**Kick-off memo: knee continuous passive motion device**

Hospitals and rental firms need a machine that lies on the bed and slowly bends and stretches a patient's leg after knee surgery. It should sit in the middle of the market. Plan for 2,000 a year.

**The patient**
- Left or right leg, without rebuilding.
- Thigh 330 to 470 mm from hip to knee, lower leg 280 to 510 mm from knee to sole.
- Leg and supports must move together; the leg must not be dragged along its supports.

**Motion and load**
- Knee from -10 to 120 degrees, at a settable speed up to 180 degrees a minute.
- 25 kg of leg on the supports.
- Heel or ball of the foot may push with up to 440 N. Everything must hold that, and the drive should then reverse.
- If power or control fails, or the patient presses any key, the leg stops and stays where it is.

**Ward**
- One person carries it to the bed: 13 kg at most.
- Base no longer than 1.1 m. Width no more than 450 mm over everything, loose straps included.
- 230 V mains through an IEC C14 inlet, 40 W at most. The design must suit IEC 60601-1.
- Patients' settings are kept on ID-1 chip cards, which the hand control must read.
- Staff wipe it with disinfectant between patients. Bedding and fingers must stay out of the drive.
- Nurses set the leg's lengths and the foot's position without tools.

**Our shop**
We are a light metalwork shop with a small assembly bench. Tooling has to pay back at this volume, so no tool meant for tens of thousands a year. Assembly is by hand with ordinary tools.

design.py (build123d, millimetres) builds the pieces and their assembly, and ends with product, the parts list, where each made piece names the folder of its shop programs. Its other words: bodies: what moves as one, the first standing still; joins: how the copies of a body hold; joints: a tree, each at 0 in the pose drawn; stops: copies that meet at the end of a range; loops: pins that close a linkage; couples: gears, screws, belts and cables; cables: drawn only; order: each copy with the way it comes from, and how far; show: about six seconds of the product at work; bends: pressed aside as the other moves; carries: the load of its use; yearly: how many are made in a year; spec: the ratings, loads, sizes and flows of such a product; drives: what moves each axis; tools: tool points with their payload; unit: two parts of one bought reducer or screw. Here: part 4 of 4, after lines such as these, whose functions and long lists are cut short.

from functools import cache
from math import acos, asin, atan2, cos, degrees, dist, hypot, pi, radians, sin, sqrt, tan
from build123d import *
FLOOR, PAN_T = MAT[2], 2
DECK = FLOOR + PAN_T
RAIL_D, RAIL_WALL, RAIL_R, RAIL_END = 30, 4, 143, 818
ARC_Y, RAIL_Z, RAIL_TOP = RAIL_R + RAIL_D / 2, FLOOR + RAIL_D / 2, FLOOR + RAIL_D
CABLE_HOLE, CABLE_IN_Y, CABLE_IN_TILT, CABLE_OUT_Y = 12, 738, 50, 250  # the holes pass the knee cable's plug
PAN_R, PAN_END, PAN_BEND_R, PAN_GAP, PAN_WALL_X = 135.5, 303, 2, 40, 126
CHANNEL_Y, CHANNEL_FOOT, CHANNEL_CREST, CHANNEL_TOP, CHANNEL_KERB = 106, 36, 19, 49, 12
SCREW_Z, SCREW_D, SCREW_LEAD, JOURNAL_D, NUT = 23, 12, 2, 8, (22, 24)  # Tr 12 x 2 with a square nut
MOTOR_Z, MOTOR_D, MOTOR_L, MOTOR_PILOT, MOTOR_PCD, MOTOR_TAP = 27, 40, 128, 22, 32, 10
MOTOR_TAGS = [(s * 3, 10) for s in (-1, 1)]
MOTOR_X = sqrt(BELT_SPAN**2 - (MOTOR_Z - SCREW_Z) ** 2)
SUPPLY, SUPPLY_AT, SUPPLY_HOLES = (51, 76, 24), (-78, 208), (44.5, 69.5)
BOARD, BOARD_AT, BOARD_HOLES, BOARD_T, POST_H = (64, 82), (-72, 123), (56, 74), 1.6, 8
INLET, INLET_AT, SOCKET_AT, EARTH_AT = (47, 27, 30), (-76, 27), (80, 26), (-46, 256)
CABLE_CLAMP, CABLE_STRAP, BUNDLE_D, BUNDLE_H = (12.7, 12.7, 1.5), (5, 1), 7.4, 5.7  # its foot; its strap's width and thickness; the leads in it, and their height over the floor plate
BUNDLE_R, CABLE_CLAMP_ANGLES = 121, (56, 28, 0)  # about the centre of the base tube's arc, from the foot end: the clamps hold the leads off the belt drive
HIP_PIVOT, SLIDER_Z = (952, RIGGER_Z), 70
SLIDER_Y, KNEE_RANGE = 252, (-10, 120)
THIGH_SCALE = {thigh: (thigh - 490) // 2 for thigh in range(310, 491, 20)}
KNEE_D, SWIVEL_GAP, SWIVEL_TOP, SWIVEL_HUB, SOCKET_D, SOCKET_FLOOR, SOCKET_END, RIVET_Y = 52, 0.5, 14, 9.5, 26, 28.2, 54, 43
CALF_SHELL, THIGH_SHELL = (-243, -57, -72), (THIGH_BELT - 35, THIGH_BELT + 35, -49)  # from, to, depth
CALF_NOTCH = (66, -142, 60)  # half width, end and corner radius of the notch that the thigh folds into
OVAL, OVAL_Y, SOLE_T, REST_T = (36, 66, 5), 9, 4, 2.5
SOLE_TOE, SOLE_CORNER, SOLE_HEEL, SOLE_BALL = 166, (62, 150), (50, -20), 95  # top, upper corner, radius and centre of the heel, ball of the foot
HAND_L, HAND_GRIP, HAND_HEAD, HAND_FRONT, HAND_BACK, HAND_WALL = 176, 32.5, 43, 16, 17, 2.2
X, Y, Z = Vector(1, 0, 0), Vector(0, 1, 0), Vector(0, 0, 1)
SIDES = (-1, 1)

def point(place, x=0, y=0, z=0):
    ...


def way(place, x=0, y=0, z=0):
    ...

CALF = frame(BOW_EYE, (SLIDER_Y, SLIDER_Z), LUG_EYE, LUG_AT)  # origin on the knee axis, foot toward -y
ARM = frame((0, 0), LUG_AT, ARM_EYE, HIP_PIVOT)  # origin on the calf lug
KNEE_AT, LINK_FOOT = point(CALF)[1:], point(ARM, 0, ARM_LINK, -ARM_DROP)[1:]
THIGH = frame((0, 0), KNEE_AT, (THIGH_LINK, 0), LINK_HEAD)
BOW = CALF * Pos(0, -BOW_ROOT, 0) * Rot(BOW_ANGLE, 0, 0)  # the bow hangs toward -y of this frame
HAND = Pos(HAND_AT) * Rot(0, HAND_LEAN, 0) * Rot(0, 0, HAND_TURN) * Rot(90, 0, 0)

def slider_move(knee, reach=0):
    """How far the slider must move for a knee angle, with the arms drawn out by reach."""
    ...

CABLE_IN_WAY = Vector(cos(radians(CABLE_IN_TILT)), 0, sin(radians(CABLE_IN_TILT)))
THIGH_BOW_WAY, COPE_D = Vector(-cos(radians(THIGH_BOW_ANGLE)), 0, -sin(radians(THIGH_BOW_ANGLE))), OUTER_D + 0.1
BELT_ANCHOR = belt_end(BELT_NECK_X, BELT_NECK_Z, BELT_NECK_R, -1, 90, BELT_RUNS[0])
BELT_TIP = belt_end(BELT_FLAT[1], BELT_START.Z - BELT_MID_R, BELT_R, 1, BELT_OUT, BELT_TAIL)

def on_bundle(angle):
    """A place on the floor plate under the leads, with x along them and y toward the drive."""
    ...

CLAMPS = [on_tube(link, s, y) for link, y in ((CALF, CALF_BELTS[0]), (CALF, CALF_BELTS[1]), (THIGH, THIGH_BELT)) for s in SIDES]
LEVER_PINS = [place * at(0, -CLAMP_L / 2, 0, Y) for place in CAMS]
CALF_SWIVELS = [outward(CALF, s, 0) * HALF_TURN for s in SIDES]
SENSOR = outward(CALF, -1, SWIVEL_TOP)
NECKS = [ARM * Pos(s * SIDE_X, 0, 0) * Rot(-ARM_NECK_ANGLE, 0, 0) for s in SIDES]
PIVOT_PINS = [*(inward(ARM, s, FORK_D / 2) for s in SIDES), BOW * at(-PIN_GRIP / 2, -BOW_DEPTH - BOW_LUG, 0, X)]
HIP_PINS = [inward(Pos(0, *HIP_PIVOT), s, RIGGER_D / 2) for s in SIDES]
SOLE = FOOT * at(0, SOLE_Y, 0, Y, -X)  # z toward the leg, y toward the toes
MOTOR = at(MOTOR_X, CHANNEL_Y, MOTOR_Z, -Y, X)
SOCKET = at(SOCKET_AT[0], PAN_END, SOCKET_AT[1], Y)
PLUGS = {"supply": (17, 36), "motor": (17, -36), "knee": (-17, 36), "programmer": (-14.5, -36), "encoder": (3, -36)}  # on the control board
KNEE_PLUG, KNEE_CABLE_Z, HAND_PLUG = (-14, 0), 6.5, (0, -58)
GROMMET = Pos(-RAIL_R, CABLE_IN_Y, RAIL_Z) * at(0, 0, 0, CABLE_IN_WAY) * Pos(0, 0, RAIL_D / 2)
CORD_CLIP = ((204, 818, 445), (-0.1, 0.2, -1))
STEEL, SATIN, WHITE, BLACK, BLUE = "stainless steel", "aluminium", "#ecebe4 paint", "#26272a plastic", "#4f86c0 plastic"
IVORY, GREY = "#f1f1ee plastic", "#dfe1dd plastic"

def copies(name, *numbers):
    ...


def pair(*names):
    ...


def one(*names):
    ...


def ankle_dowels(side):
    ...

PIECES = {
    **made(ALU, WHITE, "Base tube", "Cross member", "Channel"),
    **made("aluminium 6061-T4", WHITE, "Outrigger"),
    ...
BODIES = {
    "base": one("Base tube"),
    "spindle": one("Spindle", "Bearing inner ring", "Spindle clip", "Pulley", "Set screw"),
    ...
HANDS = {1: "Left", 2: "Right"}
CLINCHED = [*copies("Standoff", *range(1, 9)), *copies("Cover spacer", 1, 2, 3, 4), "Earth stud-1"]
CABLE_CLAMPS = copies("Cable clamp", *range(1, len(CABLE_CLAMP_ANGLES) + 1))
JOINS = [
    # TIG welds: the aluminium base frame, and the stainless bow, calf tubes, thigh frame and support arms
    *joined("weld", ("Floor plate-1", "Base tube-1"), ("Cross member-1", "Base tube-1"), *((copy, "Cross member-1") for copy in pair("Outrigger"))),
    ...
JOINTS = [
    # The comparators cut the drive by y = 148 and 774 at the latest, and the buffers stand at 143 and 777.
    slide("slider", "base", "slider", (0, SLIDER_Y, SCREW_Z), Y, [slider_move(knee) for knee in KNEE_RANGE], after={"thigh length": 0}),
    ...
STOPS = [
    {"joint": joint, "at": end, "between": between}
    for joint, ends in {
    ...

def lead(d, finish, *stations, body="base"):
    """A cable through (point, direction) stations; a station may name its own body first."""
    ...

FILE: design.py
def coiled(spine, radius, pitch, bodies):
    """The stations of a coiled cord round a curve, four to a turn, shared out among the bodies that it hangs from."""
    curve = Edge.make_spline([Vector(p) for p in spine])
    count, stations = 4 * round(curve.length / pitch), []
    for k in range(count + 1):
        ahead = curve % (k / count)
        across = Y.cross(ahead).normalized().rotate(Axis((0, 0, 0), ahead), 90 * k)
        stations.append((bodies[k * len(bodies) // (count + 1)], curve @ (k / count) + across * radius, ahead.cross(across) + ahead * (pitch / (2 * pi * radius))))
    return stations


# Mains, 100 to 240 V, 0.8 A at most: inlet, two-pole switch and two T1A fuses, then live and neutral (0.75 mm2) to the supply board; earth to its own stud in the floor plate.
# 24 V, 2.7 A, from the supply board by a pair (AWG 22) to the control board. Its bridge, with a quarter of a DRV8870's on-resistance, feeds the motor through a relay and a pair (AWG 22): 3 A rated, and limited to that.
# The drive processor slows the motor before the mains draw reaches 40 W.
# 5 V, 0.1 A, from the control board's regulator: two processors, control logic, buzzer, the knee potentiometer by the three-core coiled cable, and the motor's encoder by a four-core cable.
# The potentiometer gives the hinge's angle. It goes to both processors, which correct it and its limits for the thigh length that the nurse enters, and to two comparators that bar one direction each 2 degrees past the hinge's range.
# The encoder needs no datum: it only shows that the angle follows the screw, at the 0.9 to 8 mm a degree that the linkage allows. A potentiometer that sticks or slips fails that, and the machine stops.
# One processor drives. The other, the guard, reads the thigh length, set angles and force from the programmer itself, and sets the bridge's current limit for that force.
# The five-core cord takes 24 V, ground, data, clock and stop to the programmer, which makes its own 5 V and needs both supply cores to hold the stop core at 24 V.
# A latch is cleared by the STOP key or a break in any of these three cores, by the guard, by the drive processor's watchdog, by a range comparator, and by a break in any core of the knee cable.
# The relay then takes the motor off the bridge and shorts it, until the next start.
# There is no brake and no limit switch: the screw's lead angle of 3.3 degrees locks it, a shorted motor backs that up, and the load is read from the motor's current.
PLUG_TOP = FLOOR + POST_H + BOARD_T + 9.8
SUPPLY_TOP = FLOOR + POST_H + 12
INLET_BACK, MOTOR_END = PAN_END - INLET[2], CHANNEL_Y + MOTOR_L
KNEE_OUTLET = Vector(point(SENSOR, -KNEE_D / 2 - 6, 0, KNEE_CABLE_Z))


def on_control(name, dx=0):
    return (BOARD_AT[0] + PLUGS[name][0] + dx, BOARD_AT[1] + PLUGS[name][1], PLUG_TOP)


def round_front(seat, height, name, dx=0):
    """From the motor's side to a plug: through the cable clamps, at its seat in the bundle (inward, up), and out round the cover's spacer at its own height."""
    clamped = [(point(place, 0, seat[0], BUNDLE_H + seat[1]), way(place, x=-1)) for place in map(on_bundle, CABLE_CLAMP_ANGLES)]
    spacer = on_bundle(-18)
    x, y, top = on_control(name, dx)
    return [*clamped, (point(spacer, z=height - DECK), way(spacer, x=-1)), ((0.85 * x - 3, y - 15, top + 13), (-0.6, 1, 0.1)), ((x, y, top), -Z)]

CABLES = [
    lead(
        3.2, "black rubber",
        ("calf", point(SENSOR, KNEE_PLUG[0] - 2.9, 0, KNEE_CABLE_Z), way(SENSOR, x=-1)), ("calf", KNEE_OUTLET, way(SENSOR, x=-1)),
        *coiled([KNEE_OUTLET + (0, 0, -9), (-160, 716, 200), (-158, 716, 145), (-141, 724, 95), (-123, 737, 57)], 5, 7, ("calf", "support arms", "base")),
        (point(GROMMET, z=5), -CABLE_IN_WAY), (point(GROMMET, z=-6), -CABLE_IN_WAY), ((-RAIL_R - 4, CABLE_IN_Y - 14, RAIL_Z - 5), -Y),
        ((-RAIL_R - 4, CABLE_OUT_Y + 13, RAIL_Z), -Y), ((9 - RAIL_R, CABLE_OUT_Y, RAIL_Z), X), ((18 - RAIL_R, CABLE_OUT_Y, RAIL_Z), X),
        ((-112, CABLE_OUT_Y - 14, RAIL_Z), -Y), ((-112, 196, 26), (0, -1, 0.3)), ((-100, 168, 37), (1, -0.9, 0)), (on_control("knee"), -Z),
    ),
    *(
        lead(2, colour, ((INLET_AT[0] + dx, INLET_BACK, 32), -Y), ((SUPPLY_AT[0] + dx, SUPPLY_AT[1] + 42, 33), -Y), ((SUPPLY_AT[0] + dx, SUPPLY_AT[1] + 33.5, SUPPLY_TOP), -Z))
        for dx, colour in ((-3, "#6b4226 plastic"), (3, "#3060c0 plastic"))
    ),
    lead(2, "#9ac03c plastic", ((INLET_AT[0] + 10, INLET_BACK, 20), -Y), ((EARTH_AT[0] - 14, EARTH_AT[1] + 5, 10), (1, -0.8, -0.6)), ((EARTH_AT[0] - 4.3, EARTH_AT[1], DECK + 1.2), X)),
    *(
        lead(1.7, colour, ((SUPPLY_AT[0] + dx, SUPPLY_AT[1] - 33.5, SUPPLY_TOP), Z), ((-67 + dx, 167 + dx, 35), (1, -0.7, 0)), (on_control("supply", dx), -Z))
        for dx, colour in ((-1.25, "#c0281e plastic"), (1.25, BLACK))
    ),
    *(
        lead(1.7, colour, (point(MOTOR, *tag, -MOTOR_L - 2), Y), ((MOTOR_X + 16, MOTOR_END + 14 - 3 * s, 36), X), ((88 - 1.5 * s, MOTOR_END - 10, 33), -Y),
             ((112 - 1.5 * s, 140, 26), (0.1, -1, 0)), *round_front((2.6 * s, 0.6), 24 - 1.2 * s, "motor", 1.25 * s))
        for s, tag, colour in zip(SIDES, MOTOR_TAGS, ("#c0281e plastic", BLACK))
    ),
    lead(3.2, GREY, (point(MOTOR, 0, -8, -MOTOR_L), Y), ((MOTOR_X + 17, MOTOR_END + 16, 19), X), ((92, MOTOR_END - 4, 18), -Y), ((112, 140, 17), (0.1, -1, 0)), *round_front((0, 2), 17, "encoder")),
    lead(4, GREY, (point(SOCKET, z=-14), -Y), ((106, 240, 14), (0.3, -1, -0.1)), ((116, 150, 10), -Y), *round_front((0, -1.6), 10, "programmer")),
    lead(
        4, "#ecebe0 plastic",
        *(("programmer", point(HAND, 0, y, z), way(HAND, y=-1)) for y, z in ((HAND_PLUG[1] - 2.9, -2), (6 - HAND_L / 2, 0), (-18 - HAND_L / 2, 0))),
        CORD_CLIP, ((197, 828, 402), (-0.5, 0.1, -1)),
        *coiled([(186, 832, 380), (180, 842, 290), (190, 850, 200), (205, 850, 120)], 6, 7, ("base",)),
        ((212, 830, 60), (0, -0.6, -1)), ((205, 740, 2.1), -Y), ((196, 520, 2.1), (-0.1, -1, 0)), ((RAIL_R, 450, RAIL_TOP + 2.6), (-1, -0.8, 0)),
        ((SOCKET_AT[0], PAN_END + 70, SOCKET_AT[1]), -Y), (point(SOCKET, z=44), -Y),
    ),
]


# ---------------------------------------------------------------- order of assembly
def put(what, toward=Z, travel=40, **more):
    return {"put": [what] if isinstance(what, str) else list(what), "from": tuple(toward), "travel": travel, **more}


def moved_in(what, *moves):
    return {"put": [what], "path": [tuple(move) for move in moves]}


def group(name, first, *steps):
    return {"group": name, "steps": [{"put": [first]}, *steps]}


def from_outboard(name, offset=0, travel=40, sign=1):
    return [put(f"{name}-{n + offset}", X * (s * sign), travel) for n, s in zip(HANDS, SIDES)]


def lever_steps(n):
    place = LEVER_PINS[n - 1]
    return [put(f"Lever pin-{n}", way(place, z=-1), 45), put(f"Lever clip-{n}", way(place, x=-1), 8)]


def clamp_group(n):
    return group(f"belt clamp {n}", f"Belt clamp-{n}", put(f"Belt lever-{n}", way(CLAMPS[n - 1], z=1), 20), *lever_steps(n))


CALF_WAY, THIGH_WAY, ARM_WAY, SOLE_WAY, HAND_WAY = (Vector(v) for v in (way(CALF, y=1), way(THIGH, y=1), way(ARM, y=1), way(SOLE, z=1), way(HAND, z=1)))
NECK_WAY, BOW_UP, ARM_DOWN = Vector(way(NECKS[0], y=1)), Vector(way(BOW, y=1)), Vector(way(ARM, z=-1))
SIDE_NUMBERS = [(n, s, HANDS[n]) for n, s in zip(HANDS, SIDES)]
ORDER = [
    # base frame
    {"put": ["Base tube-1"]},
    put("Floor plate-1", -Z, 60), put("Cross member-1", Y, 80), put(pair("Outrigger"), Y, 90), *from_outboard("Rear bar"),
    put(CLINCHED, -Z, 15), put(pair("Outrigger plug"), -Y, 20),
    put("Bumper-1", -Y, 15), put(copies("Bumper", 2, 3), -Z, 15), put("Spindle bush-1", -Y, 10), put("End buffer-2", -Y, 10),
    # screw drive
    # the slot plate goes over the bare blade, whose bushes are wider than the slot
    group("slider", "Slide-1", put("Blade-1"), put(pair("Slide pin"), X), put("Slot plate-1", Z, 60), *from_outboard("Blade bush", 0, 10), put("Spindle nut-1", -Z), put("Spindle-1", -Y, 620)),
    group("bearing plate", "Bearing plate-1", put(one("Bearing outer ring", "Bearing inner ring"), -Y, 15), put("End buffer-1", Y, 10)),
    *(group(f"lip {n}", f"Slot lip-{n}", put(f"Lip wire-{n}", X * s, 8)) for n, s, hand in SIDE_NUMBERS),
    group(
        "drive", "Channel-1", put("@slider", -Y, 730), put("@lip 1", Y, 730), put("@lip 2", Y, 730),
        put("@bearing plate", -Y), put(copies("Channel screw", 1, 2, 3, 4), -Y, 30),
        put("Spindle clip-1", -X, 14), put("Bearing keeper-1", -Y, 30), put(copies("Plate screw", 3, 4), -Y, 15),  # the clip slides in over the bare plate
        put(one("Motor", "Motor shaft"), Y), put(copies("Motor washer", 1, 2, 3, 4), -Y, 10), put(copies("Motor screw", 1, 2, 3, 4), -Y, 25), put("Motor pulley-1", -Y, 20),
        # the belt slips over the plain pulley with the motor slid inward; the motor is then pulled out with 50 N, and its screws are tightened
        group("belt drive", "Pulley-1", put("Drive belt-1", -Y, 20)), put("@belt drive", -Y, 20), put(pair("Set screw"), Z, 15),
    ),
    moved_in("@drive", Y * -7, Z * 80), put(copies("Channel screw", 5, 6), Y, 30), put(pair("Plate screw"), -Z, 15),
    # electrics and covers
    group("control", "Control board-1", put(["Two-pole plug-1", "Two-pole plug-2", "Three-pole plug-1", "Four-pole plug-1", "Five-pole plug-1"], Z, 15)),
    put("@control"), put("Supply board-1"), put(copies("Board screw", *range(1, 9))), put("Mains inlet-1", Y), put("Earth lug-1"), put("Earth washer-1"), put("Earth nut-1"),
    put(CABLE_CLAMPS, Z, 50),
    # the knee cable is drawn through the open rail, plug first, before its slit grommets go in
    put("Grommet-1", CABLE_IN_WAY, 12), put("Grommet-2", X, 12), put(pair("Rail plug"), Y, 20),
    put("Programmer socket-1", Y, 20), put("Socket nut-1", -Y, 20), put("Large cover-1", Z, 80), put("Small cover-1", Z, 60), put(copies("Large cover screw", 1, 2, 3, 4) + pair("Small cover screw"), -Z, 50), put(pair("Mat"), -Z, 10),
    # support arms
    *(
        step
        for n, s, hand in SIDE_NUMBERS
        for step in (
            group(f"outer arm {n}", f"Arm tube-{n}", put(f"Arm neck-{n}", -NECK_WAY), put(f"Fork-{n}", -NECK_WAY), put(f"Stop pin-{n}", ARM_DOWN, 25)),
            group(
                f"arm {n}", f"Inner arm-{n}", put(f"Hip bush-{n}", X * s, 20), put(f"{hand} arm clamp-1", -ARM_WAY), put(f"Guide plug-{n + 2}", -ARM_WAY, 60),
                put(f"Guide pin-{n + 2}", X * s, 20, aside={f"{hand} arm clamp-1": tuple(ARM_WAY * 60)}), put(f"@outer arm {n}", -ARM_WAY, 60), put(f"Drive pin-{n + 8}", ARM_DOWN, 15),
                put(f"Clamp bolt-{n + 2}", X * -s, 30), put(f"Clamp washer-{n + 2}", X * s, 15), put(f"Length knob-{n + 2}", X * s, 15),
            ),
            put(f"@arm {n}"), put(f"Hip pin-{n}", X * s), put(f"Pivot clip-{n + 3}", way(HIP_PINS[n - 1], x=-1), 12),
        )
    ),
    # calf frame
    *(clamp_group(n) for n in range(1, 7)),
    *(
        group(f"calf tube {n}", f"Calf tube-{n}", put(f"Calf lug-{n}", way(CALF, z=-1), 10), put(f"Lug bush-{n}", X * s, 10), put(f"@belt clamp {n}", CALF_WAY, 100), put(f"@belt clamp {n + 2}", -CALF_WAY, 110),
              put(copies("Drive pin", n, n + 2), X * -s, 15), put(f"Swivel-{n}", CALF_WAY), put(f"Blind rivet-{n}", X * s, 15))
        for n, s, hand in SIDE_NUMBERS
    ),
    *(group(f"inner tube {n}", f"Calf inner tube-{n}", put(f"Guide plug-{n}", CALF_WAY, 20), put(f"Guide pin-{n}", X, 20)) for n in HANDS),
    group(
        "calf frame", "Drive bow-1", put("Bow pad-1", -BOW_UP, 15), put(pair("Bow lug"), -BOW_UP, 15), put(one("Left Y fitting", "Right Y fitting"), BOW_UP), *from_outboard("Bow rivet", 0, 15),
        *(step for n in HANDS for step in (put(f"@inner tube {n}", CALF_WAY, 230), put(f"@calf tube {n}", CALF_WAY, 110))),
        *from_outboard("Drive pin", 6, 15, -1), *from_outboard("Clamp bolt", sign=-1), *from_outboard("Clamp washer"), *from_outboard("Length knob"),
    ),
    put("@calf frame", Z, 60), put("Pivot pin-3", -X, 25), *from_outboard("Pivot pin", 0, 25),
    *(put(f"Pivot clip-{n}", way(place, x=-1), 12) for n, place in enumerate(PIVOT_PINS, 1)),
    # thigh frame, knee hinges and curved links
    *(group(f"thigh tube {n}", f"Thigh tube-{n}", put(f"Link stud-{n}", X * s)) for n, s, hand in SIDE_NUMBERS),
    group(
        "thigh frame", "Thigh bow-1", *(put(f"@thigh tube {n}", way(THIGH, -s * THIGH_BOW_WAY.X, 0, -THIGH_BOW_WAY.Z), 20) for n, s, hand in SIDE_NUMBERS),
        put(pair("Thigh plug"), THIGH_WAY, 15), *(put(f"@belt clamp {n + 4}", -THIGH_WAY, 180) for n in HANDS), *from_outboard("Drive pin", 4, 15, -1),
        put(copies("Swivel", 3, 4), -THIGH_WAY), *from_outboard("Thigh rivet", 0, 15, -1),
    ),
    put("@thigh frame", THIGH_WAY, 70), put(pair("Knee washer"), Z, 60), *from_outboard("Knee pin", sign=-1), *from_outboard("Knee shim"),
    *(moved_in(f"Knee clip-{n}", Vector(way(CALF_SWIVELS[n - 1], x=-1)) * 11, X * (20 * s)) for n, s, hand in SIDE_NUMBERS),
    *from_outboard("Knee cap", 0, 15, -1), put(copies("Cap screw", 1, 2), X, 20), put(copies("Cap screw", 3, 4), -X, 20),
    put(one("Damper", "Damper rotor"), X, 20), put("Knee cap-3", X, 15), put(copies("Cap screw", 5, 6), X, 20),
    group("knee sensor", "Knee board-1", put(one("Potentiometer", "Potentiometer rotor"), -X, 10), put("Three-pole plug-2", -X, 15)),
    put("@knee sensor", -X, 20), put("Knee sleeve-1", -X, 15), put("Sensor cap-1", -X, 25), put(pair("Sensor cap screw"), -X, 30),
    *(
        step
        for n, s, hand in SIDE_NUMBERS
        for step in (
            group(f"link {n}", f"Curved link-{n}", put(copies("Link bush", n, n + 2), X * s, 10)),
            put(f"@link {n}", X * s, 10), put(copies("Link collar", n, n + 2), X * s, 10), put(copies("Link screw", n, n + 2), X * s, 20),
        )
    ),
    # shells on their belts
    put("Calf shell-1", way(CALF, z=1), 150), put("Thigh shell-1", way(THIGH, z=1), 150),
    *({"put": [f"Belt-{n}"], "in_place": "threaded"} for n in range(1, 7)),
    *(put(f"Eyelet-{n}", way(place * Location(BELT_TIP), z=1), 10) for n, place in enumerate(CLAMPS, 1)),
    *(put(f"Belt clip-{n}", way(place * Location(BELT_ANCHOR), x=-1), 12) for n, place in enumerate(CLAMPS, 1)),
    # foot
    group(
        "foot bracket", "Foot bracket-1", *from_outboard("Clinch nut", 0, 10, -1), *from_outboard("Ankle ring"), *(put(ankle_dowels(n), X * -s, 20) for n, s, hand in SIDE_NUMBERS),
        *from_outboard("Friction disc"), *from_outboard("Ankle hub"),
    ),
    group(
        "foot plate", "Foot plate-1", put("Foot nut-1", SOLE_WAY, 10), put("Footrest-1", SOLE_WAY, 20), put("Programmer pocket-1", -SOLE_WAY), put(pair("Pocket rivet") + one("Heel rivet"), SOLE_WAY, 20),
        {"put": ["Foot strap-1"], "in_place": "threaded"}, put(pair("Hook tape"), way(SOLE, y=1), 50),
    ),
    group("oval plate", "Oval plate-1", put(pair("Oval pin"), -SOLE_WAY, 15), put("Grip washer-1", SOLE_WAY, 10)),
    group("foot lever", "Foot bolt-1", put("Foot lever-1", -SOLE_WAY, 20), put("Foot pin-1", X), put("Lever seat-1", SOLE_WAY), put("Lever buffer-1", SOLE_WAY, 30)),
    put("@foot bracket", -CALF_WAY, 60), *from_outboard("Ankle washer"), *from_outboard("Ankle knob", 0, 60),
    put("@oval plate", SOLE_WAY, 20), put("@foot plate", SOLE_WAY, 50), put("@foot lever", -SOLE_WAY),
    # programmer
    group("programmer board", "Programmer board-1", put("Display-1", HAND_WAY, 15), put(["Card reader-1", "Five-pole plug-2"], -HAND_WAY, 15)),
    group(
        "programmer", "Programmer front-1", put("Keypad-1", -HAND_WAY, 25), put("@programmer board", -HAND_WAY, 25), put("Cord sleeve-1", -HAND_WAY, 15), put("Programmer back-1", -HAND_WAY, 30),
        put(copies("Programmer screw", 1, 2, 3, 4), -HAND_WAY, 35), put("Chip card-1", way(HAND, y=1), 90),
    ),
    put("@programmer", Z, 50), put("Programmer plug-1", Y, 15), put("Cord clip-1", X, 15),
]

SHOW_REACH = THIGH_SCALE[390]
product = {
    "name": "Knee continuous passive motion machine",
    "yearly": 2000,
    "pieces": PIECES,
    "bodies": BODIES,
    "joins": JOINS,
    "joints": JOINTS,
    "stops": STOPS,
    "loops": [
        {"between": ["inner arms", "base"], "at": (0, *HIP_PIVOT), "axis": tuple(X)},
        {"between": ["links", "support arms"], "at": (0, *LINK_FOOT), "axis": tuple(X)},
    ],
    "couples": [
        {"follows": "spindle", "drive": "slider", "ratio": -360 / SCREW_LEAD, "between": ["Spindle-1", "Spindle nut-1"], "unit": True},
        {"follows": "motor", "drive": "spindle", "between": ["Pulley-1", "Motor pulley-1"], "belt": "Drive belt-1"},
    ],
    # 0.7 N m at 720 rpm, through the belt (95 %) and the greased screw (35 % at a friction of 0.1); the bridge limits the current to the 3 A that this takes.
    # With all 25 kg on the calf shell, the longest thigh asks 485 N at -10 degrees, or 620 N with the slide's friction; a leg on both shells asks 510 N.
    "drives": [{"joint": "slider", "by": ["Motor-1", "Motor shaft-1"], "rated": 730, "peak": 730, "speed": 24}],
    "tools": [{"on": "Calf shell-1", "at": point(CALF, 0, (CALF_SHELL[0] + CALF_NOTCH[1]) / 2, CALF_SHELL[2]), "payload_kg": 25}],
    "bends": [*([copy, "Blade-1"] for copy in pair("Slot lip")), *([f"Belt-{n + 4}", f"Curved link-{n}"] for n in HANDS)],  # in full extension the links lift the thigh belts' loose tails by 2
    "cables": CABLES,
    "order": ORDER,
    "show": [
        {"move": {"slider": 60, "thigh length": SHOW_REACH, "calf length": -50, "foot tilt": -15, "foot height": 8, "foot rotation": 15}, "seconds": 0.8},
        {"move": {"slider": slider_move(KNEE_RANGE[1]), "thigh length": SHOW_REACH}, "seconds": 2.2},
        {"move": {"slider": slider_move(KNEE_RANGE[0], SHOW_REACH), "thigh length": SHOW_REACH}, "seconds": 2.4},
        {"move": {"slider": 0, "thigh length": 0, "calf length": 0, "foot tilt": 0, "foot height": 0, "foot rotation": 0}, "seconds": 0.8},
    ],
    "carries": [{"on": ["Calf shell-1", "Thigh shell-1"], "newtons": 250}],
    "spec": {
        "grams": 11800, "volts": 230, "watts": 40,
        "loads": [{"on": "Foot plate-1", "newtons": 440, "way": tuple(-SOLE_WAY), "at": point(SOLE, 0, y, SOLE_T)} for y in (0, SOLE_BALL)],
    },
}
